We want a toy for children of three and up: a little ball-shaped robot with two feet, two arms and a cheeky face that does somersaults by itself. It should tumble on a hard floor and on a rubber play mat, at least one somersault every three seconds, and finish each act standing on its feet. It plays tunes while it goes, and its eyes and toes light up. Plan for 200,000 a year.

It runs at 4.5 V on ordinary AA cells (up to 14.5 x 50.5 mm each), which the parents buy, and may draw 1.6 W while it tumbles with sound and lamps on. With cells in, keep it under 360 g. It has to go into a window box 160 mm wide, 140 mm high and 140 mm deep inside, whichever way the arms happen to point.

Think about what children do to it. They'll hold an arm while it's running, force it round, and twist the two arms against each other; take 50 N at the ends of the arms for that. A finger caught between an arm and a foot must not feel more than 10 N. It will fall off tables, say 0.8 m onto a hard floor, and must still work and keep its cells in. The cells must only come out with a tool, and no loose small part may be left in a parent's hand when they're changed. It has to pass EN 71 and EN IEC 62115. One switch should turn everything off.

The designer's answer:

**What makes a ball on feet fall over**

The feet must be flat enough to stand on, so they also resist the somersault. With heels reaching 32 mm behind the centre, a 360 g toy needs up to 3.5 N x 32 mm = 0.11 N m to tip over them. That is the drive's main load. The others are an arm held still, an arm forced round, 50 N twisting the arms against each other, and a fall.

A weight swung inside the ball would be the safest drive. The obvious weight is the three cells, 69 g at 27 mm from the centre, which gives 0.02 N m. That is a sixth of what is needed, so the arms do the work. Both turn all the way round. When they come down in front, the reaction rolls the body over backward, once for each turn.

**A ball sized by its cells**

Three AA cells stand upright behind the arm shaft. Their farthest edge lies about 48 mm from the centre, and the door's inner face is at 51.5 mm. With the gearbox in front of the bay, this leaves little to take off a 105 mm ball. The shaft runs through the ball's centre, 55.5 mm above the soles, and the shell is split in the same plane, so the arm hubs drop into half-round seats.

**Arms that lift it over its toes**

Each arm ends in a curved runner with its tread at 56.5 mm from the shaft. That alone lifts the body by 1 mm. To roll back onto its feet the toy must pass its toes, whose tips lie √(40² + 45.5²) = 60.6 mm from the shaft and whose soles reach 61.6 mm just under them. A raised band reaches 59.5 mm, and a short cam on it 62.7 mm.

Separate motors for the arms would need sensors to keep them together. One motor and one rigid shaft keep them parallel. One corner of the shaft is flattened, so the couplers only go on in phase.

**The shaft and the 50 N twist**

50 N at 62.7 mm is 3.1 N m. The shaft is a 5 mm steel hexagon. The circle that fits inside its flattened section is 4.6 mm across, so the stress is 3,100 / (π x 4.6³ / 16) = about 160 MPa. Cold-worked low-carbon steel yields at roughly 230 MPa in shear. A 4 mm hexagon of the same shape would see about 320 MPa.

**From 9,400 rpm to one turn in two seconds**

A size 130 brushed motor, wound for 12,500 rpm at 6 V, runs free at about 9,400 rpm on 4.5 V. Four spur stages of 10 to 40 teeth give 256 to 1, so the arms turn at 37 rpm free and at an estimated mean of 32 rpm while tumbling. At 60 % efficiency, the motor's 0.7 mN m at its best point becomes 0.7 x 256 x 0.6 = 0.11 N m.

A worm would save stages, but at 30 % efficiency the same motor would give 0.05 N m. Three spur stages would need wheels of about 64 teeth. The last, at module 0.7, would have a 22 mm radius, while the cell bay stands 18.7 mm behind the shaft.

The first three stages are module 0.5. The last is module 0.7 and 5 mm wide. The gears are acetal; the three between the motor's pinion and the output gear run on 2 mm steel pins.

**A clutch between child and gears**

The output gear turns free on a sleeve. A spring presses a nylon disc with eight flat cones into seats in the gear. With 22 N at an 8 mm radius and flanks 30° from the disc's plane, 22 x 0.008 x tan(30° + friction angle) gives 0.11 to 0.15 N m when greased. Friction at the jaws and collar should raise this to 0.13 to 0.22 N m, above what tumbling takes and below the estimated stall of 0.27 N m on fresh cells.

The disc slides on three jaws at a mean radius of 9.6 mm. On the hexagon itself, the same torque would press almost four times as hard, and friction could hold the disc in.

If the grease is gone, a disc of plain nylon could pass up to 0.55 N m, too much for a caught finger. The disc is therefore moulded in nylon with 20 % PTFE. At a dry friction of up to 0.25 its cones pass 22 x 0.008 x tan(30° + 14°) = 0.17 N m, and jaws and collar should leave this below 0.3 N m. The last mesh then carries 0.3 / 0.014 = 21 N, or 21 / (5 x 0.7 x 0.3) = 20 MPa at the tooth root, under a third of acetal's yield stress of about 65 MPa.

**Getting back on its feet without a sensor**

A forward run can end in any attitude. A tilt sensor would tell which, but the motor's current also shows when the runners lift the body over its heels. Each act therefore ends in slow reverse until that peak has passed and the runners point down, followed by a creep forward.

**Mouldings for 200,000 a year**

Nearly all the plastic pieces are injection moulded, with draft on most faces along the pull. The shells, door and arms are ABS with walls of roughly 1.6 to 2 mm; the visor and toe lenses are tinted polycarbonate. An arm is hollow and closed, so it is two cemented halves. The runner is a third piece, parted in its middle plane, and one mould serves both sides. Its tongue enters the elbow one way up only. The gearbox splits square to the shaft, so in each half one core places the bearing and all the pin holes. The shaft is cold formed from wire and zinc plated, and the cell contacts are stamped brass.

**Cells, door and small parts**

The door hooks under the shell with two tabs and closes with an M2.5 screw into a brass insert. An E-clip keeps the screw in the door, and the undone thread draws back into the door's ear. Three ribs along the door stiffen it against bowing off its tabs when the cells strike it in a fall.

**Leads that stay off the shaft**

Board, speaker and cells sit in the rear shell, and the switch is laid into it before the front shell shuts over its other half. Three plugs of 4, 2 and 8 ways cannot be swapped. Only the eight lamp leads cross the seam, with slack to lay the face 60 mm in front. Tubes on the gearbox cover the turning shaft, and the supply and motor leads are tied to one of them. No wire passes a turning joint. The slide switch breaks the plus lead.

**Assembly and service**

The drive is built with its arms on, lowered into the rear shell and held by three screws. The front shell then passes between the runners with 0.1 mm a side, and four screws from behind close it. Those four screws also give access for repair.

**Check against the brief**

- Box: met. 140 mm over the runners, 118 mm high with the arms up, about 116 mm deep with them level.
- Mass under 360 g: met by estimate, 320 g with cells; to be weighed.
- Somersault within 3 s: estimated at 1.9 s on fresh cells and 2.4 s at 3.6 V; to be tested. On rubber, tumbling may take the full 0.11 N m, close below the 0.13 N m at which a well-greased clutch slips. If it slips there, the clutch spring must be stiffer and the force on a finger worked out again.
- Ending on its feet: not shown, since the controller's program isn't part of this design yet; to be tested. If the current doesn't show the peak reliably, the board needs a tilt sensor.
- Cells of 14.5 x 50.5 mm: met, at a pitch of 14.7 mm in a bay 55.4 mm long.
- Tunes and lights: a 28 mm speaker and four LEDs, one for each eye and toe; loudness and glow to be tested.
- 4.5 V: met. 1.6 W: 4.5 V x 0.35 A = 1.6 W, with no margin; to be measured. Any excess must come off the sound or the lamps.
- Finger at the feet, 10 N: 0.22 / 0.037 = 6 N at the runner's inner edge, or 7 N with a dry clutch and a stalled motor. While a running motor is being stopped, its momentum can push harder through a dry clutch. A plain nylon disc would let through up to 0.55 / 0.037 = 15 N for a moment, which is too much; the disc with PTFE slips at 0.3 / 0.037 = 8 N or less. All three rest on estimated torques, so to be tested.
- Held or forced arm: the teeth hold by the sum above; the gearbox's pin posts are to be tested, and so is the slip torque, which depends on grease. With a dry clutch or tired cells the motor may stall first, and the controller's program must then end the run after a second.
- 50 N twist: met by the shaft, at about 160 MPa against 230 MPa. The acetal couplers grip it tightly over only 7 mm, so the pressure there and the stress in their walls must be worked out; couplers and cemented arm joints to be tested.
- 0.8 m fall: to be tested.
- Tool for the cells, no loose parts: met, with the captive screw.
- One switch for everything: met.
- EN 71 and EN IEC 62115: to be tested. The weak spot is the 6.6 mm gap between runner and shoe, which admits a small finger; only the limited force protects it. That force must be measured on a test finger, with the arms at full speed and the clutch degreased; above 10 N, the gap must be made too narrow for a finger.

design.py (build123d, millimetres) builds the pieces and their assembly, and ends with product, the parts list, where each made piece names the folder of its shop programs. Its other words: bodies: what moves as one, the first standing still; joins: how the copies of a body hold; joints: a tree, each at 0 in the pose drawn; flexible: thin and springy; stops: copies that meet at the end of a range; couples: gears, screws, belts and cables; rocks: how it rocks; springs: their two ends; cables: drawn only; order: each copy with the way it comes from, and how far; show: about six seconds of the product at work; in_place: wound, tied or threaded where it sits; yearly: how many are made in a year; spec: the ratings, loads, sizes and flows of such a product; turn: leaves its place by turning; drives: what moves each axis; tools: tool points with their payload; tolerances: datums, sizes and fits that matter, by piece. Part 1 of 3:

FILE: design.py
"""Tumbling toy robot: a ball on two shoes, which one motor rolls over backward by turning both arms all round."""

from functools import cache
from math import acos, atan2, cos, degrees, hypot, pi, radians, sin, sqrt, tan

from build123d import *


# The body's pieces are drawn about the ball's centre: x along the arm shaft, the face toward -y, z up.
# Outlines are (x, z) points; a third value marks a corner, and a smooth curve runs through the others.
CORNER = True
FRONT, REAR = -1, 1
SHAFT_H = 55.5  # ball's centre above the floor
ARM_POSE = 17  # both arms forward and parallel, so many degrees below level
DRAFT, RIB_DRAFT, SHUT_DRAFT = 1, 0.6, 3.5  # outer faces, ribs and bores, and edges where the mould's halves shut on each other
UP = (Align.CENTER, Align.CENTER, Align.MIN)
DOWN = (Align.CENTER, Align.CENTER, Align.MAX)
FAR = 70  # beyond every piece

# Ball
BALL_R = 52.5
WALL = 2
RELIEF = 0.5  # panels, rims and pads stand so proud
SHOULDER_X = 49.3
HUB_SEAT_D = 14.4
LIP_H, LIP_PLAY = 1.4, 0.1  # stepped lip on the seam
VISOR = [(0, 22), (2.5, 22.5, CORNER), (15, 26.9, CORNER), (21, 26), (28, 23.2), (33.7, 18.3), (36.3, 14), (37, 11, CORNER), (34.3, 8.4, CORNER),
         (33.3, -0.5, CORNER), (35.1, -3.5, CORNER), (33.6, -7.2), (29.5, -10.6), (24, -12), (18.5, -11.9), (12, -10.2), (6, -7.8), (0, -6.8)]
VISOR_RIM = [(0, 30.7), (12, 30), (22.7, 27.9), (31, 23.7), (36.8, 17.2), (39.6, 10), (40, 2.8), (37.9, -6.2), (33.4, -12), (27, -14.7),
             (18.6, -14.7), (11.4, -12.7), (5, -10.2), (0, -9.3)]
FACE_EDGE = [(0, -29.8), (6, -30.5), (13, -32.3), (20, -32.6), (29.5, -29.6), (37, -23.6), (42.5, -14.8), (45.5, -4.6), (47.2, 2), (48.8, 4.3, CORNER)]
BACK_EDGE = [(0, -39), (10, -38.6), (20, -37), (29.5, -32.8), (36, -27), (41, -17.6), (43.8, -8), (45.7, -0.5), (47.3, 3.5), (48.8, 4.6, CORNER)]
RIDGE_X, RIDGE_RING, RIDGE_R = 26.2, 45.2, 1.8
RIDGE_END = {FRONT: 35, REAR: 108}  # degrees from the crown
BROW = [(13.7, 34.4), (14.7, 36), (17, 36.3), (21.8, 35.3), (26, 33.5), (27.1, 31.6), (25.7, 30.3), (23.6, 30.8), (20.5, 32.2), (16.8, 32.6), (14.8, 33)]
BROW_BAR = [(17.3, 35.3, CORNER), (20.7, 34.8), (24, 33.5, CORNER), (23.2, 32, CORNER), (20.4, 33.1), (17.5, 33.6, CORNER)]
BROW_DOTS, BROW_DOT_D = [(15.2, 34.4), (25.3, 31.9)], 1.4
SCOOP_ROOF_R, SCOOP_ROOF_AT = 62, (0, -7.5, -10.2)  # its roof is part of a larger ball
SCOOP = [(13.4, 38), (6.8, 53)]  # flank: foot and top
SCOOP_NOSE = [(-33, 39), (-26.8, 49)]  # (y, z) of its sloping front
SCOOP_EDGE_R, SCOOP_ROOT_R = 1.2, 1
LOUVRE, LOUVRE_R = [(8.5, 42.3), (6.6, 47.3)], 1
LOUVRE_Z, LOUVRE_PITCH, LOUVRES, LOUVRE_DEPTH = 43.2, 1.4, 3, 0.8
GROOVE_DEPTH = 0.5  # of the grooves and sunk marks
CHIN_BARS, CHIN_BAR_H = [(-37.3, 9), (-41.4, 12.6)], 1.6  # z and length
CHEVRON_X, CHEVRON_Z, CHEVRON_PITCH, CHEVRON_W, CHEVRON_DROP, CHEVRON_T = 35, 14.5, 5, 7.4, 3.2, 1.9
NAPE_GROOVE_X, NAPE_GROOVE_Z, NAPE_GROOVE_W = (12, 24), 29.8, 1
RIVET_AT, RIVET_D, RIVET_DOT_D = (32, -21), 6, 1.4

# Shoes: sections are rounded boxes that shrink toward toe and heel
SHOE_X, SHOE_W, SHOE_MID, SHOE_TOP, SHOE_SLANT = 24.5, 35.8, -45.5, -34.8, 0.3
SHOE_FULL = (3, 4)  # squareness above and below the widest line
SHOE_L = {FRONT: 40, REAR: 32.2}
SHOE_TIP = {FRONT: -45.5, REAR: -48}
SHOE_FALL = {FRONT: [(4.5, 2.5), (3.5, 1.8), (2.6, 1.8)], REAR: [(4.5, 2.5), (5, 2), (4.5, 2.6)]}  # fullness of plan, top and sole
SHOE_ROWS = [-0.1, 0.06, 0.22, 0.38, 0.52, 0.64, 0.745, 0.83, 0.895, 0.94, 0.972, 0.99, 0.998]
WELT = 0.4  # the upper stands over the sole
WELT_LINE = {FRONT: [(0, -50.4), (20, -49.8), (31, -47.8), (42, -44.6)], REAR: [(0, -50.4), (12, -50.2), (24, -49.8), (42, -48)]}  # (reach, z)
TOE_CAP = [(18.6, -49), (21.2, -43), (28.4, -43), (31, -49)]
TOE_PAD, TOE_PAD_PROUD = [(22, -44.4), (22.8, -46.2), (26.8, -46.2), (27.6, -44.4)], 0.3
TOE_WINDOW, TOE_WINDOW_R = [(15.8, -42), (33.4, -41.6), (32.7, -33.7), (15.8, -38.7)], 1.2
LENS_DEPTH = 2.3  # of the lens's back under the sole's skin
TOE_WINDOW_Y, LENS_Y = -6, -19  # window and lens run forward from here
TOE_LAMP = (24.5, -26, -41.8)
BEAD_R, BEAD_H, BEADS = 2.2, 0.22, [(18.4, -40.8), (20.6, -40), (28.8, -40.4), (31.2, -40.2), (30.2, -39), (27.8, -38.6), (31.2, -37.9), (28.8, -37.4)]

# Face
FIT = 0.1  # play a side between mouldings
VISOR_R, VISOR_T = 52.8, 1.6
FLANGE_W, FLANGE_T = 1.8, 1.2
VISOR_PEG_Z, VISOR_PEG_D = 9, 3.6
MASK_T = 1.4
MASK_R = BALL_R - WALL - FLANGE_T
DOT_D, DOT_X, DOT_Z, DOT_PITCH_X, DOT_PITCH_Z = 1.9, 5.6, 10.2, 2.9, 2.5
DOTS = [(0, 0), (1, 0), (1, 1), (2, 1), (2, 2), (3, 2), (3, 3), (4, 3), (4, 2), (5, 2), (5, 1), (6, 1), (6, 0), (7, 0)]
EYE_BEAD_D = 1.5  # one stands in each of the mask's holes
EYE_LENS_T, EYE_LENS_BRIDGE = 1.1, [(3, 5.2), (3, 12.8)]
EYE_LENS_R = MASK_R - MASK_T
HOLDER_Y, HOLDER_T = -34.5, 1.5
HOLDER = [(4, 32), (6.5, 23.5), (20.5, 22), (30, 12), (30, 6), (23.5, -9), (6.5, -10), (4, -16.5)]
HOLDER_SCREWS = [(0, 28), (0, -12.5)]
EYE_CUP, CUP_T = [(2.8, 7.4), (28.7, 7.4), (28.7, 12), (19.2, 20.6), (12.3, 20.6), (2.8, 12)], 1.2
EYE_LAMP = (15.8, 16)  # behind the top of the eye
LEAD_CLIP_Z, LEAD_CLIP_SLOT, LEAD_CLIP_T, LEAD_CLIP_L, LEAD_CLIP_H = 18, 1.9, 1.2, 4, 5  # two blades grip the eight lamp leads
MASK_POST, MASK_POST_D, MASK_PIN_D = (20, -5), 4, 1.8
LAMP_D, LAMP_SOCKET_D = 3, 5.2  # LED 3 mm
LAMP_FLANGE_D, LAMP_FLANGE_T, LAMP_H, LAMP_LEG, LAMP_LEG_L = 3.8, 1, 5.16, 1.25, 4

# Screws: tapping screws 2.3 x 8, but for the board's and the door's
SCREW_D, SCREW_L, SCREW_HEAD_D = 2.3, 8, 4.4
PILOT_D, CLEAR_D, BOSS_D, WELL_D, WELL_WALL, SEAT_T = 1.9, 2.5, 4.6, 4.8, 1.2, 1.6
PILOT_DEPTH = 17  # at most
DOOR_SCREW_D, DOOR_SCREW_L, DOOR_THREAD_L, DOOR_NECK_D, DOOR_HEAD_D, DOOR_HEAD_H = 2.5, 10, 3.5, 2.2, 5, 2.1  # captive pan head M2.5, plain under the head
CLIP_D, CLIP_T, CLIP_BORE_D = 4.5, 0.5, 1.9  # DIN 6799 1.9: in a groove behind that screw's thread, it keeps the screw in the door
INSERT_D, INSERT_L, INSERT_HOLE_D = 3.5, 4, 3.1  # brass insert M2.5 over its knurl, and the moulded hole that it is melted into
SHELL_SCREWS = [(38.4, 21, -7), (36.2, -31.2, LIP_H)]  # x, z, and y where the bosses meet

# Cell bay for three AA cells (IEC LR6), door, speaker and switch
CELL_D, CELL_L, CELL_PITCH, CELL_PLAY = 14.3, 50.3, 14.7, 0.4  # cells of up to 14.5 x 50.5 go in
BAY_Z, BAY_FLOOR, BAY_W, BAY_WALL, BAY_LAND = -6, 20.2, 44.4, 1.5, 2.1
CELL_Y = BAY_FLOOR + CELL_D / 2
CONTACT_T, CONTACT_H, CONTACT_W, CONTACT_GRIP, CONTACT_LIP = 0.3, 11.3, 11, 1, 1.05
PIP_D, PIP_H = 2.8, 0.5  # half a millimetre under the lips: the shortest plus nub reaches it, a reversed cell doesn't
BARB, BARB_Y, BARB_L = 0.3, 3, 1.5  # on each edge of a contact; they bite into the slot
TAG_W, TAG_L, TAG_HOLE_D = 3.2, 4.6, 1
CELL_SPRING_D, CELL_SPRING_WIRE, CELL_SPRING_COILS, CELL_SPRING_L, CELL_SPRING_FREE = 5, 0.5, 3, 4, 6.5  # 3 to 6 N on any cell
BAY_L = CELL_L + CELL_SPRING_L + PIP_H + 2 * CONTACT_T
BAY_TOP, BAY_BOTTOM = BAY_Z + BAY_L / 2, BAY_Z - BAY_L / 2
CONTACTS = [(-CELL_PITCH, BAY_TOP, CONTACT_W), (CELL_PITCH, BAY_BOTTOM, CONTACT_W),
            (CELL_PITCH / 2, BAY_TOP, CONTACT_W + CELL_PITCH), (-CELL_PITCH / 2, BAY_BOTTOM, CONTACT_W + CELL_PITCH)]  # x, end wall, width
DOOR_W, DOOR_L, DOOR_CORNER, DOOR_SINK, DOOR_T, DOOR_PLAY = 47.2, 58.6, 2, 1, 1.6, 0.4
DOOR_SCREW_Z, DOOR_SEAT_Y, DOOR_EAR_D = -40, 28, 8
EAR_ROOM_D, EAR_ROOM_L = CLIP_D + 0.4, DOOR_THREAD_L + CLIP_T + 0.2  # undone, the screw's whole thread and its clip draw back into the ear
EAR_Y = DOOR_SEAT_Y - EAR_ROOM_L
CLIP_Y = DOOR_SEAT_Y + SEAT_T - DOOR_SCREW_L + DOOR_THREAD_L
INSERT_Y = CLIP_Y - 0.3
DOOR_TAB_X, DOOR_TAB_W, DOOR_TAB_REACH = 18, 4.4, 3.2
DOOR_BARS, DOOR_BAR_W, DOOR_BAR_H = [2.7, -5], 43, 2.4
DOOR_GROOVES, DOOR_GROOVE_H = [-10.4, -13.8, -28.5], 1.4
DOOR_GRIP_Z, DOOR_GRIP_W, DOOR_GRIP_H, DOOR_GRIP_PROUD = -21.5, 26, 8, 1.2
DOOR_RIBS, DOOR_RIB_T, DOOR_RIB_ROOT_R = [8, -18], 1, 0.4  # across the door
DOOR_RIB_END = BAY_BOTTOM + 2  # of the three along it
SPEAKER_Z, SPEAKER_Y, SPEAKER_SEAT_W, SPEAKER_RING_H = 34.3, 10.5, 0.9, 2
CLAMP_X, CLAMP_Y, FOAM_T = 19.8, 8.05, 2  # the clamp squeezes the foam by a third
GRILLE, GRILLE_W, GRILLE_PITCH, GRILLE_Z = [10, 13, 14, 13, 10], 1.8, 3.8, 34
SWITCH_L, SWITCH_W, SWITCH_H, SWITCH_LEVER, SWITCH_LEVER_H, SWITCH_TRAVEL = 12.7, 6.7, 6.4, 3, 3, 3  # SS-12D10
SWITCH_PIN_PITCH, SWITCH_PIN_L, SWITCH_Z = 4.7, 3.2, -50.4
SLIDER_L, SLIDER_W, SLIDER_H, SLIDER_R = 6.6, 5.4, 4.1, 1.2
SLIDER_FLANGE_W, SLIDER_FLANGE_T, SLIDER_PLAY = 7.4, 1, 0.2

# Board: it stands on the speaker clamp's spacers and shares its screws, so that only the lamps' leads cross the seam
BOARD_W, BOARD_H, BOARD_T, BOARD_CUT = 46, 25, 1.6, 5
SPACER_D, SPACER_L, BOARD_SCREW_L = 5.2, 4.4, 14
BOARD_Y, BOARD_Z = CLAMP_Y - SEAT_T - SPACER_L, 30
BOARD_SCREWS = [(way * CLAMP_X, SPEAKER_Z - BOARD_Z) for way in (-1, 1)]  # on the board
PLUG_PITCH, PLUG_HOLE_D = 2, 0.75  # JST PH
SOCKET_W, SOCKET_H, SOCKET_FLOOR, SOCKET_WALL, SOCKET_OFF, PLUG_H = 4.5, 6, 1.7, 0.5, -0.55, 6.3  # JST PH
PLUGS = {"Supply": (4, -14, -8.3), "Motor": (2, -3.4, -8.3), "Lamp": (8, 11.2, -8.3)}  # ways and place on the board

# Gear train, four stages of 10 to 40 teeth; places are (y, z)
PINION_TEETH, WHEEL_TEETH, FINE, COARSE = 10, 40, 0.5, 0.7
PRESSURE_ANGLE, SHIFT, PINION_THIN, WHEEL_THIN = 20, 0.35, 0.04, 0.16  # profile shift and backlash in modules
STAGE = WHEEL_TEETH / PINION_TEETH
TRAIN = [(COARSE, 200), (FINE, 270), (FINE, 315), (FINE, 0)]  # from the arm shaft to the motor: module, and the way to the next axis
AXES = [(0, 0)]
for module, way in TRAIN:
    centres = module * (PINION_TEETH + WHEEL_TEETH) / 2
    AXES.append((AXES[-1][0] + centres * cos(radians(way)), AXES[-1][1] + centres * sin(radians(way))))
PINS, MOTOR_AT = AXES[1:4], AXES[4]
LEVEL, WHEEL_W, END_PLAY = 3, 2.4, 0.2
WHEEL_X = [-6.8 - k * LEVEL for k in range(3)]
PINION_L = [6.2, 3.6, 3.6]
PIN_D, PIN_L, PIN_ENTRY, GEAR_BORE_D = 2, 16, 2.7, 2.1  # ISO 2338, and how far each enters the cover
PIN_SEAT = 2  # the end of each hole in the base has no draft, so that the pin doesn't lean
PIN_BOSS_D, PIN_POST_D = 4.2, 3.8  # in the cover, and in the base, where the next wheel passes
PIN_TIP_X = [x + WHEEL_W + length + END_PLAY + PIN_ENTRY for x, length in zip(WHEEL_X, PINION_L)]
MOTOR_X, MOTOR_PINION_X, MOTOR_PINION_L, MOTOR_PINION_BORE = -7.2, -14.2, 4.4, 1.94
OUTPUT_X, OUTPUT_W, OUTPUT_WEB, OUTPUT_RIM_D = -3.8, 5, 2, 22
POSTS, POST_RING, POST_D, POST_H, POST_FLANK = 8, 8, 4, 0.8, 60  # overload clutch; the flanks' angle is from the axis
CLUTCH_D, CLUTCH_T, CLUTCH_HUB_D, CLUTCH_HUB_L = 22, 1.8, 11, 4.5
GATE_ROOM = 0.6  # in the disc, over the gate marks on the output gear's hub
JAWS, JAW_D, JAW_T, JAW_L, JAW_SPAN = 3, 21, 1.8, 7.5, 59.5  # far enough out for the disc to slide on them under torque
CLUTCH_SPRING_D, CLUTCH_SPRING_WIRE, CLUTCH_SPRING_COILS, CLUTCH_SPRING_L, CLUTCH_SPRING_FREE = 13.5, 1, 3, 11, 23  # 22 N with the posts out of their seats
SHAFT_AF, SHAFT_L, SHAFT_CHAMFER = 5, 102, 0.6
SHAFT_KEY = 2.1  # one corner is flat, so far from the axis, so that the couplers go on in phase only
SHAFT_PRESS, SHAFT_GRIP = 0.08, 7  # sleeve, driver and couplers are so much tight, over so long
SLEEVE_D, SLEEVE_END, COLLAR_D, COLLAR_T, BEARING_PLAY = 8.5, 4.8, 12, 1.5, 0.2
CLUTCH_X = OUTPUT_X + OUTPUT_W
CLUTCH_LIFT = CLUTCH_SPRING_L - CLUTCH_HUB_L - SLEEVE_END
COLLAR_X = [OUTPUT_X - COLLAR_T / 2, CLUTCH_X + CLUTCH_T + CLUTCH_SPRING_L + COLLAR_T / 2]
SLEEVE_SEAT_L = COLLAR_X[1] - COLLAR_X[0] - COLLAR_T - SLEEVE_END  # the driver butts on its end, which sets the spring's length
COUPLER_AF, COUPLER_L, COUPLER_KEY, COUPLER_FLANGE_D = 8, 9, 4, 12  # one corner of the square is cut off, to so far from the axis
COUPLER_SHANK_D, COUPLER_SHANK_L = 9.5, 9.6

# Gearbox
CASE = [(17, 17, 16.5), (-22, 17, 6), (-29.5, 3, 6), (-29.5, -29, 6), (-20, -40.2, 6), (17, -40.2, 12)]  # (y, z, corner radius)
CASE_WALL, CASE_SPLIT, CASE_BACK, CASE_FLOOR = 1.6, -5, -16.9, 2.5
CASE_SCREWS = [(-17, 9.5), (11.8, -14.5), (-20.6, -31.4)]
CASE_PILOT, CASE_PAD_D, MOTOR_RIBS, RIB_T = 1, 7, [60, 110, -60, -110], 1.4
CASE_GUIDES, GUIDE_D, GUIDE_L = [0, 2], 7.4, 4  # at these screws, funnels in the cover line the halves up before the pins enter
CLUTCH_ROOM_D = 24
GUARD_X, GUARD_D = 33, 11  # tubes keep the leads off the turning shaft
TIE_X, TIE_W, TIE_T, TIE_HEAD, TIE_ROOM = 29, 2.5, 1, (5, 3.6, 4.7), 1.2  # cable tie 2.5 x 100
CLUTCH_ROOM_X = COLLAR_X[1] + COLLAR_T / 2 + END_PLAY
LUGS, LUG_Y, LUG_W, LUG_SINK = [(-21.3, 9.5), (-21.3, -19), (21.3, 9.5)], 8, 7.4, 1.2  # (x, z)
GUSSET_L, GUSSET_T = 10.6, 1.1  # across each lug's boss, against a drop
MOTOR_D, MOTOR_FLATS, MOTOR_L, MOTOR_CAP, MOTOR_TAB_L, MOTOR_TAB_AT = 20.1, 15.1, 25, 5, 3, 6.6  # size 130
MOTOR_SHAFT_D, MOTOR_SHAFT_L, MOTOR_BOSS_D, MOTOR_BOSS_H = 2, 9, 6.1, 1.6
SPEAKER_D, SPEAKER_H, SPEAKER_RIM, SPEAKER_GASKET, SPEAKER_SHEET = 28, 5, 2, 0.6, 0.5
SPEAKER_TRAY, SPEAKER_FLOOR, SPEAKER_CUP, SPEAKER_VENT = 2.6, 22, 13.5, 2.2
SPEAKER_PAD = (1.35, (SPEAKER_FLOOR + SPEAKER_CUP) / 4, SPEAKER_TRAY + SPEAKER_SHEET + 0.8)

# Arms are drawn with x outward along the shaft, y along the arm and z across it
DISC_D, DISC_X, DISC_RIM, DISC_CROWN = 36.6, 49.8, 1.2, 3.2
HUB_D, HUB_X, HUB_FLANGE_D, HUB_FLANGE_X = 14, 43.6, 19, 46.9
FAIRING_BASE, FAIRING_FULL = 51, 2.6
FAIRING = [(-17.1, 52.3, 2.5, 51.4), (-16.5, 54.2, 5.8, 51.4), (-15, 56.7, 9, 51.4), (-12.3, 59.6, 11.6, 51.4), (-7.5, 62.9, 12.7, 51.8), (-1, 65.3, 12.1, 53),
           (6, 66.5, 10.7, 55), (12.5, 66.1, 9, 57.5), (18, 64.6, 7, 59)]  # (y, crown's x, half width, x of the widest line)
FAIRING_FOOT = [50.4, 49, 48, 47.5, 47.5, 47.5, 48.5, 50.8, 53.5]
FAIRING_ROOM, ARM_FLOOR_X = 0.86, 52.6
PADS = [(1.028, [(-20, 10.6), (-12, 10.6), (-5, 9.8), (1.5, 7), (5.3, 3.5), (6.4, 0)]), (1.056, [(-20, 8), (-13, 7.9), (-5, 6.7), (0.5, 4.4), (3.3, 2.2), (4, 0)])]
PAD_BAR_Y, PAD_BAR_L, PAD_BAR_W, PAD_BAR_SIZE = -12.6, 10.4, 1.6, 1.08
KNOB_Y, KNOB_D, KNOB_X = -1.8, 6.4, 67.9
ELBOW_X, ELBOW_Y, ELBOW_D, ELBOW_L, ELBOW_CONE, ELBOW_END_D = 59.1, 20.5, 15.8, 27.4, 2.7, 8.8
ELBOW_DISH_D, ELBOW_DISH = 7.2, 0.7
ELBOW_SLOT = [(1.4, 0.8), (4, 2.2)]  # a quarter of the waisted slot in it
ARM_WALL = 1.6
ARM_PEGS, ARM_PEG_D, ARM_PEG_L, ARM_HOLE_L = [(57, -7.5), (60, 6.5)], 2.2, 3.5, 8
WRIST_Y = 25.3
NECK_W, NECK_L, NECK_H, NECK_T, NECK_R = 9, 15.6, 2.1, 3.2, 0.4  # the runner's tongue in the elbow: two flanges and a web
TEE_L, TEE_H, TEE_SHORT_H = 20.2, 5, 2.4  # its head; the lower lug is short, so that it goes in one way up only
TEE_Y = WRIST_Y - NECK_H - 2 * FIT
TEE_RIB_T = 1.2  # a rib across the elbow holds the head's far end

# Runners are drawn like the arms, with x = 0 in their middle plane
RUNNER_X, TREAD_R, RUNNER_INNER_R, TREAD_W, RUNNER_WALL = 59.8, 56.5, 37.2, 18.8, 1.7
RUNNER_INNER_W = 2 * (RUNNER_X - SHOULDER_X - FIT)
RUNNER_SPAN, RUNNER_INNER_SPAN, RUNNER_CORNERS = 50.5, 53, (5.5, 3.8)  # degrees to each side
LATTICE_W, LATTICE_T, LATTICE_DRAFT = 15.6, 1.3, 1.3
LATTICE_ARCS = [43.4, 49.2]
LATTICE_VEES = [(38.5, 37), (46.5, 37)]  # radius of the tip, and half angle
LATTICE_BARS = [[(32.8, 19.3), (40, 23.2), (47.3, 29.3)], [(29, 24.6), (36.3, 28.6), (43.2, 34.8)]]  # (y, z)
BAND_W, BAND = 5, [(-44, 57.2), (-4, 59.5), (42, 56.2)]  # (degrees, radius) of its start, crest and end
CAM_W, CAM = 3.2, [(-20, 58.7), (-7.5, 62.7), (5, 58.9)]
WRIST, WRIST_W, WRIST_PLATE, WRIST_WEB = [(WRIST_Y, 9), (35, 14.5)], (12.6, 20), 2.5, 1.8


# ---------------------------------------------------------------- outlines and skins


def at_x(x):
    """A sketch plane for (y, z); extrusions run toward +x."""
    return Plane.YZ.offset(x)


def at_y(y):
    """A sketch plane for (x, z); extrusions run forward, toward -y."""
    return Plane.XZ.offset(-y)


def flipped(points):
    return [(-p[0], *p[1:]) for p in points]


def both(points):
    """The points and their mirror images."""
    return [*points, *flipped([p for p in points[::-1] if p[0]])]


def polar(radius, angle):
    return radius * cos(radians(angle)), radius * sin(radians(angle))


def slope(angle):
    return tan(radians(angle))


def ball_y(radius, x, z):
    return sqrt(radius**2 - x**2 - z**2)


def outline(points, grow=0.0):
    """The face inside a closed outline, moved outward by grow."""
    flat = [Vector(*p[:2]) for p in points]
    turn = 1 if sum(a.cross(b).Z for a, b in zip(flat, flat[1:] + flat[:1])) > 0 else -1
    moved = []
    for before, here, after in zip(flat[-1:] + flat[:-1], flat, flat[1:] + flat[:1]):
        one, two = [(b - a).normalized().cross(Vector(0, 0, turn)) for a, b in ((before, here), (here, after))]
        moved.append(here + (one + two) * (grow / (1 + one.dot(two))))
    corners = [k for k, p in enumerate(points) if len(p) > 2]
    if not corners:
        return Face(Wire([Edge.make_spline(moved, periodic=True)]))
    runs = [(moved * 2)[a : b + 1] for a, b in zip(corners, corners[1:] + [corners[0] + len(points)])]
    return Face(Wire([Edge.make_spline(run) if len(run) > 2 else Edge.make_line(*run) for run in runs]))


def polygon(points, radius=0.0, grow=0.0):
    face = outline([(*p[:2], CORNER) for p in points], grow)
    return face.fillet_2d(radius + grow, face.vertices()) if radius else face


def circle(at, diameter):
    return Face(Wire.make_circle(diameter / 2, Plane(origin=at)))


def along_y(face, start, end):
    """The prism of an (x, z) face between two values of y."""
    return Solid.extrude(at_y(start) * face, (0, end - start, 0))


def rod(start, end, diameter, draft=0.0):
    """A round boss or hole of that diameter at its start, which widens by the draft."""
    way = Vector(end) - Vector(start)
    plane = Plane(origin=start, z_dir=way)
    if not draft:
        return Solid.make_cylinder(diameter / 2, way.length, plane)
    return Solid.make_cone(diameter / 2, diameter / 2 + way.length * slope(draft), way.length, plane)


def rod_y(at, start, end, diameter, draft=0.0):
    return rod((at[0], start, at[1]), (at[0], end, at[1]), diameter, draft)


def rod_x(at, start, end, diameter, draft=0.0):
    return rod((start, *at), (end, *at), diameter, draft)


def block(xs=(-FAR, FAR), ys=(-FAR, FAR), zs=(-FAR, FAR)):
    spans = [sorted(span) for span in (xs, ys, zs)]
    return Solid.make_box(*(b - a for a, b in spans), Plane(origin=[a for a, _ in spans]))


def bar(at, length, height):
    """A level (x, z) face with round ends."""
    with BuildSketch() as face:
        with Locations(at):
            SlotOverall(length, height)
    return face.face()


def ball(radius, side=FRONT, centre=(0, 0, 0)):
    return Solid.make_sphere(radius, Plane(origin=centre, x_dir=(0, -side, 0), z_dir=(1, 0, 0)))


def patch(face, inner, outer, side=FRONT):
    """What lies between two radii of the ball, within an outline as seen along y."""
    with BuildPart() as part:
        add(ball(outer, side))
        add(along_y(face, 0, side * FAR), mode=Mode.INTERSECT)
        add(ball(inner, side), mode=Mode.SUBTRACT)
    return part.part


def rounded_box(angle, full):
    """A point of a unit outline between a circle (full = 2) and a square."""
    u, v = polar(1, angle)
    size = (abs(u) ** full + abs(v) ** full) ** (-1 / full)
    return u * size, v * size


def lofted(sections):
    return Solid.make_loft([Wire([Edge.make_spline(s, periodic=True, parameters=list(range(len(s) + 1)))]) for s in sections])


@cache
def shoe(side, depth):
    """Toe or heel of the left shoe, so deep under the sole's skin."""
    sections = []
    for row in SHOE_ROWS:
        reach = row * (SHOE_L[side] - depth)
        plan, top, sole = [(1 - abs(row) ** p) ** (1 / q) for p, q in SHOE_FALL[side]]
        lean, tip = depth + reach * slope(RIB_DRAFT), SHOE_TIP[side]
        mid = tip + (SHOE_MID - tip) * top
        high, low = tip + (SHOE_TOP - lean - tip) * top - mid, mid - tip + (SHAFT_H - lean + tip) * sole
        points = []
        for angle in range(135, 495, 15):
            above = sin(radians(angle)) > 0
            u, v = rounded_box(angle, SHOE_FULL[not above])
            points.append((SHOE_X + u * (SHOE_W / 2 - lean) * plan, side * reach, mid + v * (high * (1 + SHOE_SLANT * u * plan) if above else low)))
        sections.append(points)
    return lofted(sections)


def pair(shape):
    return [shape, shape.mirror(Plane.YZ)]


def between_shoulders(side, depth):
    """One shell's share of space: between the drafted shoulder flats, and a little past the seam."""
    half, past = SHOULDER_X - depth, -side * (LIP_H + 1)
    corners = [(half - side * y * slope(DRAFT), y) for y in (past, side * FAR)]
    return Solid.extrude(Plane.XY.offset(-FAR) * polygon(both(corners)), (0, 0, 2 * FAR))


@cache
def skin(side, depth):
    """Ball and shoes as one solid, so deep under the outside."""
    with BuildPart() as part:
        add(ball(BALL_R - depth, side))
        add(pair(shoe(side, depth)))
        add(between_shoulders(side, depth), mode=Mode.INTERSECT)
    return part.part


def belly(side):
    """The raised panel under the shoulders, with an edge that stands square to the ball."""
    with BuildPart() as panel:
        add(ball(BALL_R + RELIEF, side))
        edge = FACE_EDGE if side == FRONT else BACK_EDGE
        spread = [(p[0] / (y := ball_y(BALL_R, *p[:2])), p[1] / y, *p[2:]) for p in edge]
        spread += [(2 * spread[-1][0], spread[-1][1], CORNER), (2 * spread[-1][0], 6, CORNER)]
        rims = [at_y(side * y) * outline([(p[0] * y, p[1] * y, *p[2:]) for p in both(spread)]).outer_wire() for y in (5, FAR)]
        add(Solid.make_loft(rims, ruled=True), mode=Mode.SUBTRACT)
        add(block(zs=(edge[-1][1] - 0.4, FAR)), mode=Mode.SUBTRACT)
    return panel.part


def upper(side):
    """The left shoe's upper, which stands over the sole above the welt line."""
    with BuildPart() as part:
        add(shoe(side, -WELT))
        line = [(side * reach, z) for reach, z in WELT_LINE[side]]
        back = -side * 10
        below = [(*line[0], CORNER), *line[1:-1], (*line[-1], CORNER), (line[-1][0], -FAR, CORNER), (back, -FAR, CORNER), (back, line[0][1], CORNER)]
        add(Solid.extrude(at_x(0) * outline(below), (FAR, 0, 0)), mode=Mode.SUBTRACT)
        if side == FRONT:
            add(along_y(polygon(TOE_CAP), -30, -FAR), mode=Mode.SUBTRACT)
    return part.part


def ridge(side):
    """The left one of the two ridges over the crown."""
    with BuildPart() as part:
        with BuildSketch(Plane.XZ):
            with BuildLine():
                cap = CenterArc((RIDGE_X, RIDGE_RING), RIDGE_R, 12, 156)
                Polyline(cap @ 1, cap @ 1 + Vector(-0.3, -1.4), cap @ 0 + Vector(0.5, -2.4), cap @ 0)
            make_face()
        revolve(axis=Axis((0, 0, 0), (-side, 0, 0)), revolution_arc=RIDGE_END[side])
        y, z = polar(RIDGE_RING, 90 - side * RIDGE_END[side])
        add(ball(RIDGE_R - 0.04, side, (RIDGE_X, y, z)))
    return part.part


def scoop(depth):
    """The air scoop on the forehead, so deep under its outside."""
    with BuildPart() as part:
        with BuildSketch(at_y(-1)):
            add(polygon(both(SCOOP), grow=-depth))
        extrude(amount=35, taper=DRAFT)
        add(ball(SCOOP_ROOF_R - depth, FRONT, SCOOP_ROOF_AT), mode=Mode.INTERSECT)
        add(before_nose(depth), mode=Mode.SUBTRACT)
        if not depth:
            fillet([e for e in part.edges() if e.center().Z > SCOOP[0][1] + 1 and e.center().Y < -2], SCOOP_EDGE_R)
    return part.part


def before_nose(depth):
    (y0, z0), (y1, z1) = SCOOP_NOSE
    plane = Plane(origin=(0, y0, z0), x_dir=(1, 0, 0), z_dir=(0, z0 - z1, y1 - y0)).offset(-depth)
    return plane * block((-20, 20), (-10, 25), (0, 20))


@cache
def outside(side):
    """One shell's whole outer shape, as a solid."""
    with BuildPart() as part:
        add(ball(BALL_R, side))
        if side == FRONT:
            add(scoop(0))
            fillet([e for e in part.edges() if all(abs((e @ t).length - BALL_R) < 0.01 for t in (0, 0.5, 1)) and (e @ 0.5).Z > SCOOP[0][1]], SCOOP_ROOT_R)
        add(belly(side))
        add(pair(ridge(side)))
        if side == FRONT:
            add(patch(outline(both(VISOR_RIM)), BALL_R - 1, BALL_R + RELIEF))
            for hand in (list, flipped):
                add(patch(outline(hand(BROW)), BALL_R - 1, BALL_R + RELIEF))
                add(patch(outline(hand(BROW_BAR)), BALL_R - 1, BALL_R + 1.6 * RELIEF))
                with BuildSketch(at_y(2 - SHOE_L[FRONT])):
                    add(polygon(hand(TOE_PAD)))
                extrude(amount=2 + TOE_PAD_PROUD, taper=DRAFT)
            for at in both(BROW_DOTS):
                add(patch(circle(at, BROW_DOT_D), BALL_R - 0.3, BALL_R + 2), mode=Mode.SUBTRACT)
            for z, length in CHIN_BARS:
                add(patch(bar((0, z), length, CHIN_BAR_H), BALL_R - 1, BALL_R + 1.6 * RELIEF))
        else:
            sunk = [bar(at, NAPE_GROOVE_X[1] - NAPE_GROOVE_X[0], NAPE_GROOVE_W) for at in both([(sum(NAPE_GROOVE_X) / 2, NAPE_GROOVE_Z)])]
            sunk += [circle(at, RIVET_D) - circle(at, RIVET_DOT_D) for at in both([RIVET_AT])]
            for hand in (1, -1):
                for k in range(3):
                    top = CHEVRON_Z - k * CHEVRON_PITCH
                    half = [(0, top), (CHEVRON_W / 2, top - CHEVRON_DROP), (CHEVRON_W / 2 - 0.8, top - CHEVRON_DROP - 1.1), (0, top - CHEVRON_T)]
                    sunk.append(polygon([(hand * CHEVRON_X + x, z) for x, z in both(half)]))
            add([patch(face, BALL_R - GROOVE_DEPTH, BALL_R + 0.1, REAR) for face in sunk], mode=Mode.SUBTRACT)
        add(pair(shoe(side, 0)))
        add(pair(upper(side)))
        add(between_shoulders(side, 0), mode=Mode.INTERSECT)
    return part.part


@cache
def fairing(size):
    """The shoulder fairing, scaled about its foot for the pads on it and the room in it."""
    sections = []
    for (y, crown, half, mid), foot in zip(FAIRING, FAIRING_FOOT):
        points = [rounded_box(angle, FAIRING_FULL) for angle in range(180, 540, 18)]
        sections.append([(FAIRING_BASE + (mid + u * (crown - mid if u > 0 else mid - foot) - FAIRING_BASE) * size, y * size, v * half * size) for u, v in points])
    return lofted(sections)


@cache
def arm_outside():
    """The outer shape of the arm's half above z = 0."""
    with BuildPart() as part:
        add(fairing(1))
        for size, edge in PADS:
            shield = [(*edge[0], CORNER), *edge[1:], *[(y, -z) for y, z in edge[-2:0:-1]], (edge[0][0], -edge[0][1], CORNER)]
            add(fairing(size) & Solid.extrude(at_x(DISC_X) * outline(shield), (FAR, 0, 0)))
        add(fairing(PAD_BAR_SIZE) & Solid.extrude(at_x(FAIRING_BASE + 4) * bar((0, -PAD_BAR_Y), PAD_BAR_L, PAD_BAR_W).rotate(Axis.Z, 90), (FAR, 0, 0)))
        add(block(xs=(0, DISC_X + DISC_RIM / 2)), mode=Mode.SUBTRACT)
        with BuildSketch():  # hub, disc
            with BuildLine():
                Polyline((DISC_X + DISC_CROWN, 0), (HUB_X, 0), (HUB_X, COUPLER_FLANGE_D / 2), (HUB_X + 0.1, HUB_FLANGE_D / 2), (HUB_FLANGE_X - 0.2, HUB_FLANGE_D / 2),
                         (HUB_FLANGE_X, HUB_D / 2), (DISC_X - 0.2, HUB_D / 2), (DISC_X + 0.1, DISC_D / 2), (DISC_X + DISC_RIM, DISC_D / 2))
                ThreePointArc((DISC_X + DISC_RIM, DISC_D / 2), (DISC_X + DISC_CROWN - 0.7, DISC_D / 3), (DISC_X + DISC_CROWN, 0))
            make_face()
        revolve(axis=Axis.X)
        with BuildSketch(Plane.XY.shift_origin((0, KNOB_Y, 0))):  # knob
            with BuildLine():
                Polyline((KNOB_X - 0.25, 0), (KNOB_X - 5, 0), (KNOB_X - 5, KNOB_D / 2), (KNOB_X - 1, KNOB_D / 2))
                TangentArc((KNOB_X - 1, KNOB_D / 2), (KNOB_X, KNOB_D / 2 - 1), tangent=(1, 0))
                Polyline((KNOB_X, KNOB_D / 2 - 1), (KNOB_X, KNOB_D / 4), (KNOB_X - 0.25, KNOB_D / 5), (KNOB_X - 0.25, 0))
            make_face()
        revolve(axis=Axis((0, KNOB_Y, 0), (1, 0, 0)))
        add(elbow(0))
        add(block(zs=(-FAR, 0)), mode=Mode.SUBTRACT)
    return part.part


def elbow(depth):
    """The barrel at the elbow, so deep under its outside."""
    radius, end = ELBOW_D / 2 - depth, ELBOW_L / 2 - depth - (ELBOW_DISH if depth else 0)
    straight = ELBOW_L / 2 - ELBOW_CONE - depth / 2
    with BuildPart() as part:
        with BuildSketch(Plane.XZ.shift_origin((ELBOW_X, 0, 0)).offset(-ELBOW_Y)):
            Polygon((0, -1), (radius + slope(DRAFT), -1), (radius - straight * slope(DRAFT), straight), (ELBOW_END_D / 2 - depth / 4, end), (0, end), align=None)
        revolve(axis=Axis((ELBOW_X, ELBOW_Y, 0), (0, 0, 1)))
    return part.part


def runner_face(inset):
    """The runner's outline as (y, z), so far inside its frame."""
    outer, inner = Vector(polar(TREAD_R, RUNNER_SPAN)), Vector(polar(RUNNER_INNER_R, RUNNER_INNER_SPAN))
    end = [tuple(inner + (outer - inner) * t)[:2] for t in (-0.5, 3)]
    with BuildSketch() as face:
        Circle(TREAD_R - inset)
        Circle(RUNNER_INNER_R + inset, mode=Mode.SUBTRACT)
        add(polygon(end + [(y, -z) for y, z in end[::-1]], grow=-inset), mode=Mode.INTERSECT)
        for corner, radius in zip((outer, inner), RUNNER_CORNERS):
            fillet([v for v in face.vertices() if hypot(v.X - corner.X, abs(v.Y) - corner.Y) < 4], radius - inset)
    return face.face()


def runner_body(inset, draft):
    """The runner's half on +x, or the room in its frame."""
    half = RUNNER_INNER_W / 2 + (1 if inset else 0)
    return Solid.make_loft([at_x(x) * runner_face(inset + x * slope(draft)).outer_wire() for x in (0, half)], ruled=True)


def arc_rib(points):
    """A drafted rib of the lattice along an arc through three points."""
    path = at_x(0) * Edge.make_three_point_arc(*points)
    start, outward = path @ 0, (path @ 0 - path.arc_center).normalized()
    tip = LATTICE_T / 2 - LATTICE_W / 2 * slope(LATTICE_DRAFT)
    section = polygon([(0, -LATTICE_T / 2), (LATTICE_W / 2, -tip), (LATTICE_W / 2, tip), (0, LATTICE_T / 2)])
    plane = Plane(origin=start, x_dir=(1, 0, 0), z_dir=path % 0)
    return Solid.revolve(plane * section, degrees(path.length / path.radius), Axis(path.arc_center, outward.cross(path % 0)))


def tongue():
    """The half on +x of the runner's neck and head, which the elbow hides."""
    neck, lug, end = NECK_L / 2, TEE_L / 2, TEE_Y - TEE_H
    with BuildPart() as part:
        with BuildSketch(at_x(0)) as side:
            Polygon((WRIST_Y + 1, -neck), (WRIST_Y + 1, neck), (TEE_Y, neck), (TEE_Y, lug), (end, lug), (end, -neck),
                    (TEE_Y - TEE_SHORT_H, -neck), (TEE_Y - TEE_SHORT_H, -lug), (TEE_Y, -lug), (TEE_Y, -neck), align=None)
            fillet([v for v in side.vertices() if v.X < WRIST_Y], NECK_R)
        extrude(amount=NECK_W / 2, taper=RIB_DRAFT)
        with BuildSketch(at_x(WRIST_WEB / 2)):
            with Locations((end + ARM_WALL, 0)):
                RectangleRounded(TEE_H - ARM_WALL + 1, NECK_L - 2 * NECK_T, 2 * NECK_R, align=(Align.MIN, Align.CENTER))
        extrude(amount=NECK_W / 2, taper=-RIB_DRAFT, mode=Mode.SUBTRACT)
    return part.part


def make_runner():
    with BuildPart() as lattice:  # the half on +x
        for tip, angle in LATTICE_VEES:
            for hand in (1, -1):
                with BuildSketch(at_x(0)):
                    with Locations(Location((tip, 0, 0), hand * angle)):
                        with Locations((-LATTICE_T / 3, 0)):
                            Rectangle(22, LATTICE_T, align=(Align.MIN, Align.CENTER))
                extrude(amount=LATTICE_W / 2, taper=LATTICE_DRAFT)
        for hand in (1, -1):
            for points in LATTICE_BARS:
                add(arc_rib([(y, hand * z) for y, z in points]))
            tip, angle = LATTICE_VEES[0]
            first = Edge.make_three_point_arc(*LATTICE_BARS[0])
            for radius in LATTICE_ARCS:
                start = angle - degrees(acos(sqrt(1 - (tip * sin(radians(angle)) / radius) ** 2)))
                stop = min((first @ (k / 200) for k in range(201)), key=lambda p: abs(p.length - radius))
                end = degrees(atan2(stop.Y, stop.X))
                add(arc_rib([polar(radius, hand * a) for a in (start, (start + end) / 2, end)]))
    with BuildPart() as room:
        add(runner_body(RUNNER_WALL, -RIB_DRAFT))
        add(lattice.part, mode=Mode.SUBTRACT)
    with BuildPart() as wrist:
        (y0, z0), (y1, z1) = WRIST
        with BuildSketch(at_x(0)):
            Polygon((y0, -z0), (y1, -z1), (y1 + 2.5, -z1 / 2), (y1 + 2.5, z1 / 2), (y1, z1), (y0, z0), (y0 - z0 * slope(SHUT_DRAFT) + FIT, 0), align=None)
        extrude(amount=WRIST_W[1] / 2, taper=RIB_DRAFT)
        with BuildSketch(at_x(WRIST_WEB / 2)):
            lean, y0, y1 = (z1 - z0) / (y1 - y0), y0 + ARM_WALL, y1 + 3
            z0, z1 = [WRIST[0][1] + (y - WRIST_Y) * lean - WRIST_PLATE for y in (y0, y1)]
            Polygon((y0, -z0), (y1, -z1), (y1, z1), (y0, z0), align=None)
        extrude(amount=WRIST_W[1] / 2, taper=-RIB_DRAFT, mode=Mode.SUBTRACT)
        with BuildSketch():
            Polygon((WRIST_W[0] / 2, WRIST_Y), (WRIST_W[0] / 2, 0), (FAR, 0), (FAR, RUNNER_INNER_R + 2), (WRIST_W[1] / 2, RUNNER_INNER_R + 2), align=None)
        extrude(amount=FAR, both=True, mode=Mode.SUBTRACT)
        add(tongue())
        root = [e for e in wrist.edges() if abs(e.center().X - NECK_W / 2) < 0.1 and abs(e.center().Y - WRIST_Y) < 0.6 and e.length > NECK_L / 3]
        fillet(root, NECK_R)
    with BuildPart() as runner:
        add(runner_body(0, RIB_DRAFT))
        with BuildSketch():  # the frame narrows toward the tread
            lean = (RUNNER_INNER_W - TREAD_W) / 2 / (TREAD_R - RUNNER_INNER_R)
            Polygon((RUNNER_INNER_W / 2 + 2 * lean, RUNNER_INNER_R - 2), (FAR, RUNNER_INNER_R - 2), (FAR, TREAD_R + 2), (TREAD_W / 2 - 2 * lean, TREAD_R + 2), align=None)
        revolve(axis=Axis.X, mode=Mode.SUBTRACT)
        for width, crest in ((BAND_W, BAND), (CAM_W, CAM)):
            with BuildSketch(at_x(0)):
                with BuildLine():
                    ends = [polar(radius, angle) for angle, radius in crest]
                    roots = [polar(TREAD_R - 1.2, angle) for angle, _ in crest]
                    ThreePointArc(*ends)
                    Line(ends[2], roots[2])
                    ThreePointArc(*roots[::-1])
                    Line(roots[0], ends[0])
                make_face()
            extrude(amount=width / 2, taper=5)
        add(wrist.part)
        add(room.part, mode=Mode.SUBTRACT)
        mirror(about=Plane.YZ)
    return runner.part


# ---------------------------------------------------------------- shells


def switch_ribs(side):
    """Two ribs under the belly, in whose notches the switch lies."""
    with BuildPart() as ribs:
        with BuildSketch(at_y(-side * (LIP_H + 2))):
            with Locations(*both([(SWITCH_L / 2 + 0.3, SWITCH_Z + SWITCH_H + 1.2)])):
                Rectangle(2.2, 10, align=(Align.CENTER, Align.MAX))
        extrude(amount=-side * 34, taper=-RIB_DRAFT)
    return ribs.part


def switch_pocket(side):
    with BuildPart() as pocket:
        with BuildSketch(at_y(side * (SWITCH_W / 2 + FIT))):
            with Locations((0, SWITCH_Z - 0.02)):
                Rectangle(SWITCH_L + 2 * FIT, SWITCH_H + 1.5 * FIT, align=(Align.CENTER, Align.MIN))
        extrude(amount=side * (SWITCH_W / 2 + 4), taper=-RIB_DRAFT)
        with BuildSketch(at_y(side * (SLIDER_FLANGE_W / 2 + SLIDER_PLAY))):  # the track of the slider's flange
            with Locations((0, SWITCH_Z - SLIDER_FLANGE_T - SLIDER_PLAY)):
                Rectangle(SLIDER_L + SWITCH_TRAVEL + 4 * SLIDER_PLAY, 2, align=(Align.CENTER, Align.MIN))
        extrude(amount=side * (SLIDER_FLANGE_W / 2 + 3), taper=-RIB_DRAFT)
    return pocket.part


def seam_openings(side):
    """The half seats of the arm hubs, and half of the slot for the switch's slider."""
    half = SLIDER_W / 2 + SLIDER_PLAY
    with BuildPart() as slot:
        with BuildSketch(at_y(side * half)):
            with Locations((0, SWITCH_Z - 0.3)):
                Rectangle(SLIDER_L + SWITCH_TRAVEL + 2 * SLIDER_PLAY, 3.4, align=(Align.CENTER, Align.MAX))
        extrude(amount=side * (half + 3), taper=-SHUT_DRAFT)
    return [*pair(rod_x((0, 0), SHOULDER_X - WALL - 1, BALL_R + 3, HUB_SEAT_D)), slot.part]


def toe_window(hand, grow=0.0):
    """Widens inward, where the lens comes from."""
    ends = [(TOE_WINDOW_Y, 0.25), (-SHOE_L[FRONT] - 2, -0.15)]
    return Solid.make_loft([at_y(y) * polygon(hand(TOE_WINDOW), TOE_WINDOW_R, grow + more).outer_wire() for y, more in ends], ruled=True)

def visor_window(grow=0.0):
    """Widens inward, where the visor comes from."""
    ends = [(-26, 0.3), (-BALL_R - 2, -0.2)]
    return Solid.make_loft([at_y(y) * outline(both(VISOR), grow + more).outer_wire() for y, more in ends], ruled=True)


def louvres():
    """The recess in the scoop's nose, with three ribs across it."""
    (y0, z0), (y1, z1) = SCOOP_NOSE
    with BuildPart() as recess:
        add(along_y(polygon(both(LOUVRE), LOUVRE_R), y1 + 5, y0 - 5))
        add(before_nose(LOUVRE_DEPTH), mode=Mode.INTERSECT)
        for k in range(LOUVRES):
            z = LOUVRE_Z + k * LOUVRE_PITCH
            y = y0 + (z - z0) * (y1 - y0) / (z1 - z0)
            with BuildSketch(at_x(0)):
                Polygon((y + 0.1, z - 0.3), (y + 2, z - 0.4), (y + 2, z + 0.55), (y + 0.45, z + 0.3), align=None)
            extrude(amount=LOUVRE[0][0] + 1, both=True, mode=Mode.SUBTRACT)
    return recess.part


def front_bosses():
    """Place, y of the face and depth of the pilot hole, for each screw boss in the front shell."""
    faces = [((x, z), y) for x, z, y in both(SHELL_SCREWS)] + [(at, HOLDER_Y) for at in HOLDER_SCREWS]
    return [(at, y, min(max(y + ball_y(BALL_R - WALL, *at) - 1, SCREW_L - 0.7), PILOT_DEPTH)) for at, y in faces]


def make_front_shell():
    with BuildPart() as room:
        add(skin(FRONT, WALL))
        add(scoop(WALL))
        add(switch_ribs(FRONT), mode=Mode.SUBTRACT)
        for at, y, _ in front_bosses():
            add(rod_y(at, y + (2 if y == LIP_H else 0), -BALL_R, BOSS_D, RIB_DRAFT), mode=Mode.SUBTRACT)
        for x, z, y in both(SHELL_SCREWS[1:]):  # a rib ties each low boss to the wall
            with BuildSketch(at_y(y + 2)):
                with Locations(Location((x, z, 0), degrees(atan2(z, x)))):
                    Rectangle(5, 2.4, align=(Align.MIN, Align.CENTER))
            extrude(amount=20, taper=-RIB_DRAFT, mode=Mode.SUBTRACT)
    with BuildPart() as beyond_lip:
        add(block(ys=(0, FAR)))
        add(skin(FRONT, (WALL + LIP_PLAY) / 2), mode=Mode.SUBTRACT)
        add(block(ys=(LIP_H, FAR)))
    with BuildPart() as shell:
        add(outside(FRONT))
        add(beyond_lip.part, mode=Mode.SUBTRACT)
        add(room.part, mode=Mode.SUBTRACT)
        add(visor_window() - ball(BALL_R - WALL - 0.5), mode=Mode.SUBTRACT)
        add([toe_window(list), toe_window(flipped)], mode=Mode.SUBTRACT)
        add(louvres(), mode=Mode.SUBTRACT)
        add([rod_y(at, y + 0.1, y - depth, PILOT_D, -RIB_DRAFT) for at, y, depth in front_bosses()], mode=Mode.SUBTRACT)
        add(switch_pocket(FRONT), mode=Mode.SUBTRACT)
        add(seam_openings(FRONT), mode=Mode.SUBTRACT)
    return shell.part


def bay(grow, floor):
    """The cell bay, or the block that holds it."""
    with BuildPart() as part:
        with BuildSketch(at_y(floor)):
            with Locations((0, BAY_Z)):
                RectangleRounded(BAY_W + 2 * grow, BAY_L + 2 * grow, 0.5 + grow)
        extrude(amount=floor - BALL_R - 3, taper=-RIB_DRAFT)
    return part.part


def bay_lands():
    """Flat roots where the bay's sides and top run into the ball, so that the core has no knife edge there."""
    side, top = BAY_W / 2 + BAY_WALL + BAY_LAND, BAY_TOP + BAY_WALL + BAY_LAND
    beside = block((BAY_W / 2, side + 1), (BAY_FLOOR, FAR), (BAY_BOTTOM, BAY_TOP)) - rod_x((0, 0), 0, FAR, 2 * ball_y(BALL_R - WALL, side, 0))
    above = block((-BAY_W / 4, BAY_W / 4), (BAY_FLOOR, FAR), (BAY_TOP, top + 1)) - rod((0, 0, 0), (0, 0, FAR), 2 * ball_y(BALL_R - WALL, 0, top))
    return [*pair(beside), above]


def door_face(grow=0.0):
    with BuildSketch() as face:
        with Locations((0, BAY_Z - grow / 2)):
            RectangleRounded(DOOR_W + 2 * grow, DOOR_L + 3 * grow, DOOR_CORNER + grow)
        with Locations((0, DOOR_SCREW_Z + DOOR_EAR_D / 2 - grow)):
            SlotCenterToCenter(DOOR_EAR_D + 2 * grow, DOOR_EAR_D + 2 * grow + 0.2, rotation=90)
    return face.face()


def tab_notch(x):
    with BuildPart() as notch:
        with BuildSketch(at_y(CELL_Y + CELL_D / 2)):
            with Locations((x, BAY_Z + DOOR_L / 2 + 2 * FIT)):
                Rectangle(DOOR_TAB_W + FIT, 3, align=(Align.CENTER, Align.MAX))
        extrude(amount=-15, taper=-SHUT_DRAFT)
    return notch.part


def ear_pocket(grow=0.0):
    with BuildPart() as pocket:
        with BuildSketch(at_y(EAR_Y - grow)):
            with Locations((0, DOOR_SCREW_Z - 4)):
                SlotCenterToCenter(8, DOOR_EAR_D + 2 * (DOOR_PLAY + grow) - 0.3, rotation=90)
        extrude(amount=-20, taper=-RIB_DRAFT)
    return pocket.part


def speaker_well(radius, start, draft):
    """A U from the speaker's seat back to the shell, open to the crown."""
    with BuildPart() as well:
        with BuildSketch(at_y(start)):
            with Locations((0, SPEAKER_Z + radius)):
                SlotCenterToCenter(2 * radius, 2 * radius, rotation=90)
        extrude(amount=start - BALL_R, taper=-draft)
    return well.part


def rear_bosses():
    """Place, y of the face and y of the root, for the bosses of the gearbox and the speaker clamp."""
    return [(at, LUG_Y + SEAT_T, BAY_FLOOR - 1) for at in LUGS] + [(at, CLAMP_Y, ball_y(BALL_R - 1, *at)) for at in both([(CLAMP_X, SPEAKER_Z)])]


def make_rear_shell():
    with BuildPart() as fittings:  # all that stands inside
        add(speaker_well(SPEAKER_D / 2 + FIT + 1.1, SPEAKER_Y - SPEAKER_RING_H, RIB_DRAFT))
        add(speaker_well(SPEAKER_D / 2 - SPEAKER_SEAT_W, SPEAKER_Y - SPEAKER_RING_H - 1, -RIB_DRAFT), mode=Mode.SUBTRACT)
        add(speaker_well(SPEAKER_D / 2 + FIT, SPEAKER_Y - 3, 0) & block(ys=(0, SPEAKER_Y)), mode=Mode.SUBTRACT)
        with BuildSketch(at_y(SPEAKER_Y)):
            with Locations((0, SPEAKER_Z + SPEAKER_D / 2 - 1.6)):
                Rectangle(3, 6, align=(Align.CENTER, Align.MIN))
        extrude(amount=-15, taper=-RIB_DRAFT)
        add([bay(BAY_WALL, BAY_FLOOR - BAY_WALL), *bay_lands()])
        add([rod_y(at, y, BALL_R if y == CLAMP_Y else root, BOSS_D, RIB_DRAFT) for at, y, root in rear_bosses()])
        with BuildSketch(at_y(LUG_Y + SEAT_T + LUG_SINK + 0.6)):
            with Locations(*LUGS):
                Rectangle(GUSSET_T, GUSSET_L)
            with Locations(LUGS[-1]):
                Rectangle(GUSSET_L / 2 + 1, GUSSET_T, align=(Align.MAX, Align.CENTER))
        extrude(amount=LUG_Y + SEAT_T + LUG_SINK + BAY_WALL - BAY_FLOOR, taper=-RIB_DRAFT)
        add(ear_pocket(SEAT_T))
        add(rod_y((0, DOOR_SCREW_Z), INSERT_Y - INSERT_L - 1 - WELL_WALL, EAR_Y, 2 * INSERT_D, RIB_DRAFT))
        add(switch_ribs(REAR))
    with BuildPart() as room:
        add(skin(REAR, WALL))
        add(fittings.part, mode=Mode.SUBTRACT)
    with BuildPart() as cell_room:
        add(bay(0, BAY_FLOOR))
        for end, way in ((BAY_TOP, -1), (BAY_BOTTOM, 1)):  # lips that the contacts slide behind
            with BuildSketch(at_y(BAY_FLOOR + CONTACT_H)):
                with Locations((0, end)):
                    Rectangle(BAY_W + 2, 2 * (CONTACT_T + CONTACT_LIP))
                with Locations((0, end + way)):
                    for x, _, width in [c for c in CONTACTS if c[1] == end]:
                        with Locations((x, 0)):
                            Rectangle(width - 2 * CONTACT_GRIP, 6, mode=Mode.SUBTRACT)
            extrude(amount=CONTACT_H + 0.5, taper=-RIB_DRAFT, mode=Mode.SUBTRACT)
        for x, end, width in CONTACTS:
            way = 1 if end < 0 else -1
            with BuildSketch(at_x(x)):
                top = BAY_FLOOR + CONTACT_H + 1
                Polygon((BAY_FLOOR, end), (top, end - way * (CONTACT_H + 1) * slope(RIB_DRAFT)), (top, end + way * (CONTACT_T + 0.15)), (BAY_FLOOR, end + way * CONTACT_T), align=None)
            extrude(amount=width / 2 + FIT, both=True)
            if width == CONTACT_W:
                add(block((x - TAG_W / 2 - 0.2, x + TAG_W / 2 + 0.2), (BAY_FLOOR - BAY_WALL - 0.5, BAY_FLOOR + 1), (end + way * 1.1, end)))
        with BuildSketch(Plane.XY.offset(BAY_Z)):  # ridges between the cells
            with Locations(*both([(CELL_PITCH / 2, BAY_FLOOR - 0.5)])):
                Trapezoid(4, 3, 65, align=(Align.CENTER, Align.MIN))
        extrude(amount=CELL_L / 3, both=True, mode=Mode.SUBTRACT)
    with BuildPart() as shell:
        add(outside(REAR))
        add(room.part, mode=Mode.SUBTRACT)
        add(block(ys=(-FAR, 0)), mode=Mode.SUBTRACT)
        add(skin(REAR, (WALL - LIP_PLAY) / 2) & block(ys=(-FAR, LIP_H)), mode=Mode.SUBTRACT)
        for x, z, y in both(SHELL_SCREWS):  # screw wells
            add(rod_y((x, z), y, BALL_R, WELL_D + 2 * WELL_WALL, RIB_DRAFT) & ball(BALL_R - 0.7, REAR))
            add(rod_y((x, z), y + SEAT_T, BALL_R, WELL_D, RIB_DRAFT), mode=Mode.SUBTRACT)
            add(rod_y((x, z), y - 1, y + SEAT_T + 1, CLEAR_D), mode=Mode.SUBTRACT)
        add(cell_room.part, mode=Mode.SUBTRACT)
        add(patch(door_face(DOOR_PLAY), BALL_R - DOOR_SINK, BALL_R + 3, REAR) & block(ys=(DOOR_SEAT_Y + SEAT_T, FAR)), mode=Mode.SUBTRACT)
        add([ear_pocket(), tab_notch(DOOR_TAB_X), tab_notch(-DOOR_TAB_X)], mode=Mode.SUBTRACT)
        add(rod_y((0, DOOR_SCREW_Z), INSERT_Y, EAR_Y + 1, EAR_ROOM_D, SHUT_DRAFT), mode=Mode.SUBTRACT)  # room for the clip, over the insert's hole
        add([rod_y((0, DOOR_SCREW_Z), EAR_Y, INSERT_Y - INSERT_L - more, d) for d, more in ((INSERT_HOLE_D, 0), (DOOR_SCREW_D + 2 * FIT, 1))], mode=Mode.SUBTRACT)
        add([rod_y(at, y - 0.1, min(root - 0.5, y + PILOT_DEPTH), PILOT_D, -RIB_DRAFT) for at, y, root in rear_bosses()], mode=Mode.SUBTRACT)
        with BuildSketch(at_y(SPEAKER_Y + 12)):  # speaker grille
            for k, length in enumerate(GRILLE):
                with Locations(((k - len(GRILLE) // 2) * GRILLE_PITCH, GRILLE_Z)):
                    SlotOverall(length + 0.4, GRILLE_W + 0.4, rotation=90)
        extrude(amount=-25, taper=RIB_DRAFT, mode=Mode.SUBTRACT)
        add(switch_pocket(REAR), mode=Mode.SUBTRACT)
        add(seam_openings(REAR), mode=Mode.SUBTRACT)
    return shell.part


def door_tab(x):
    """The drafted prism that a tab and its stem are cut from."""
    with BuildPart() as prism:
        with BuildSketch(at_y(CELL_Y + CELL_D / 2)):
            with Locations((x, BAY_Z + DOOR_L / 2 + DOOR_TAB_REACH - 0.3)):
                Rectangle(DOOR_TAB_W - 0.6, DOOR_TAB_REACH + 0.9, align=(Align.CENTER, Align.MAX))
        extrude(amount=-15, taper=-SHUT_DRAFT)
    return prism.part
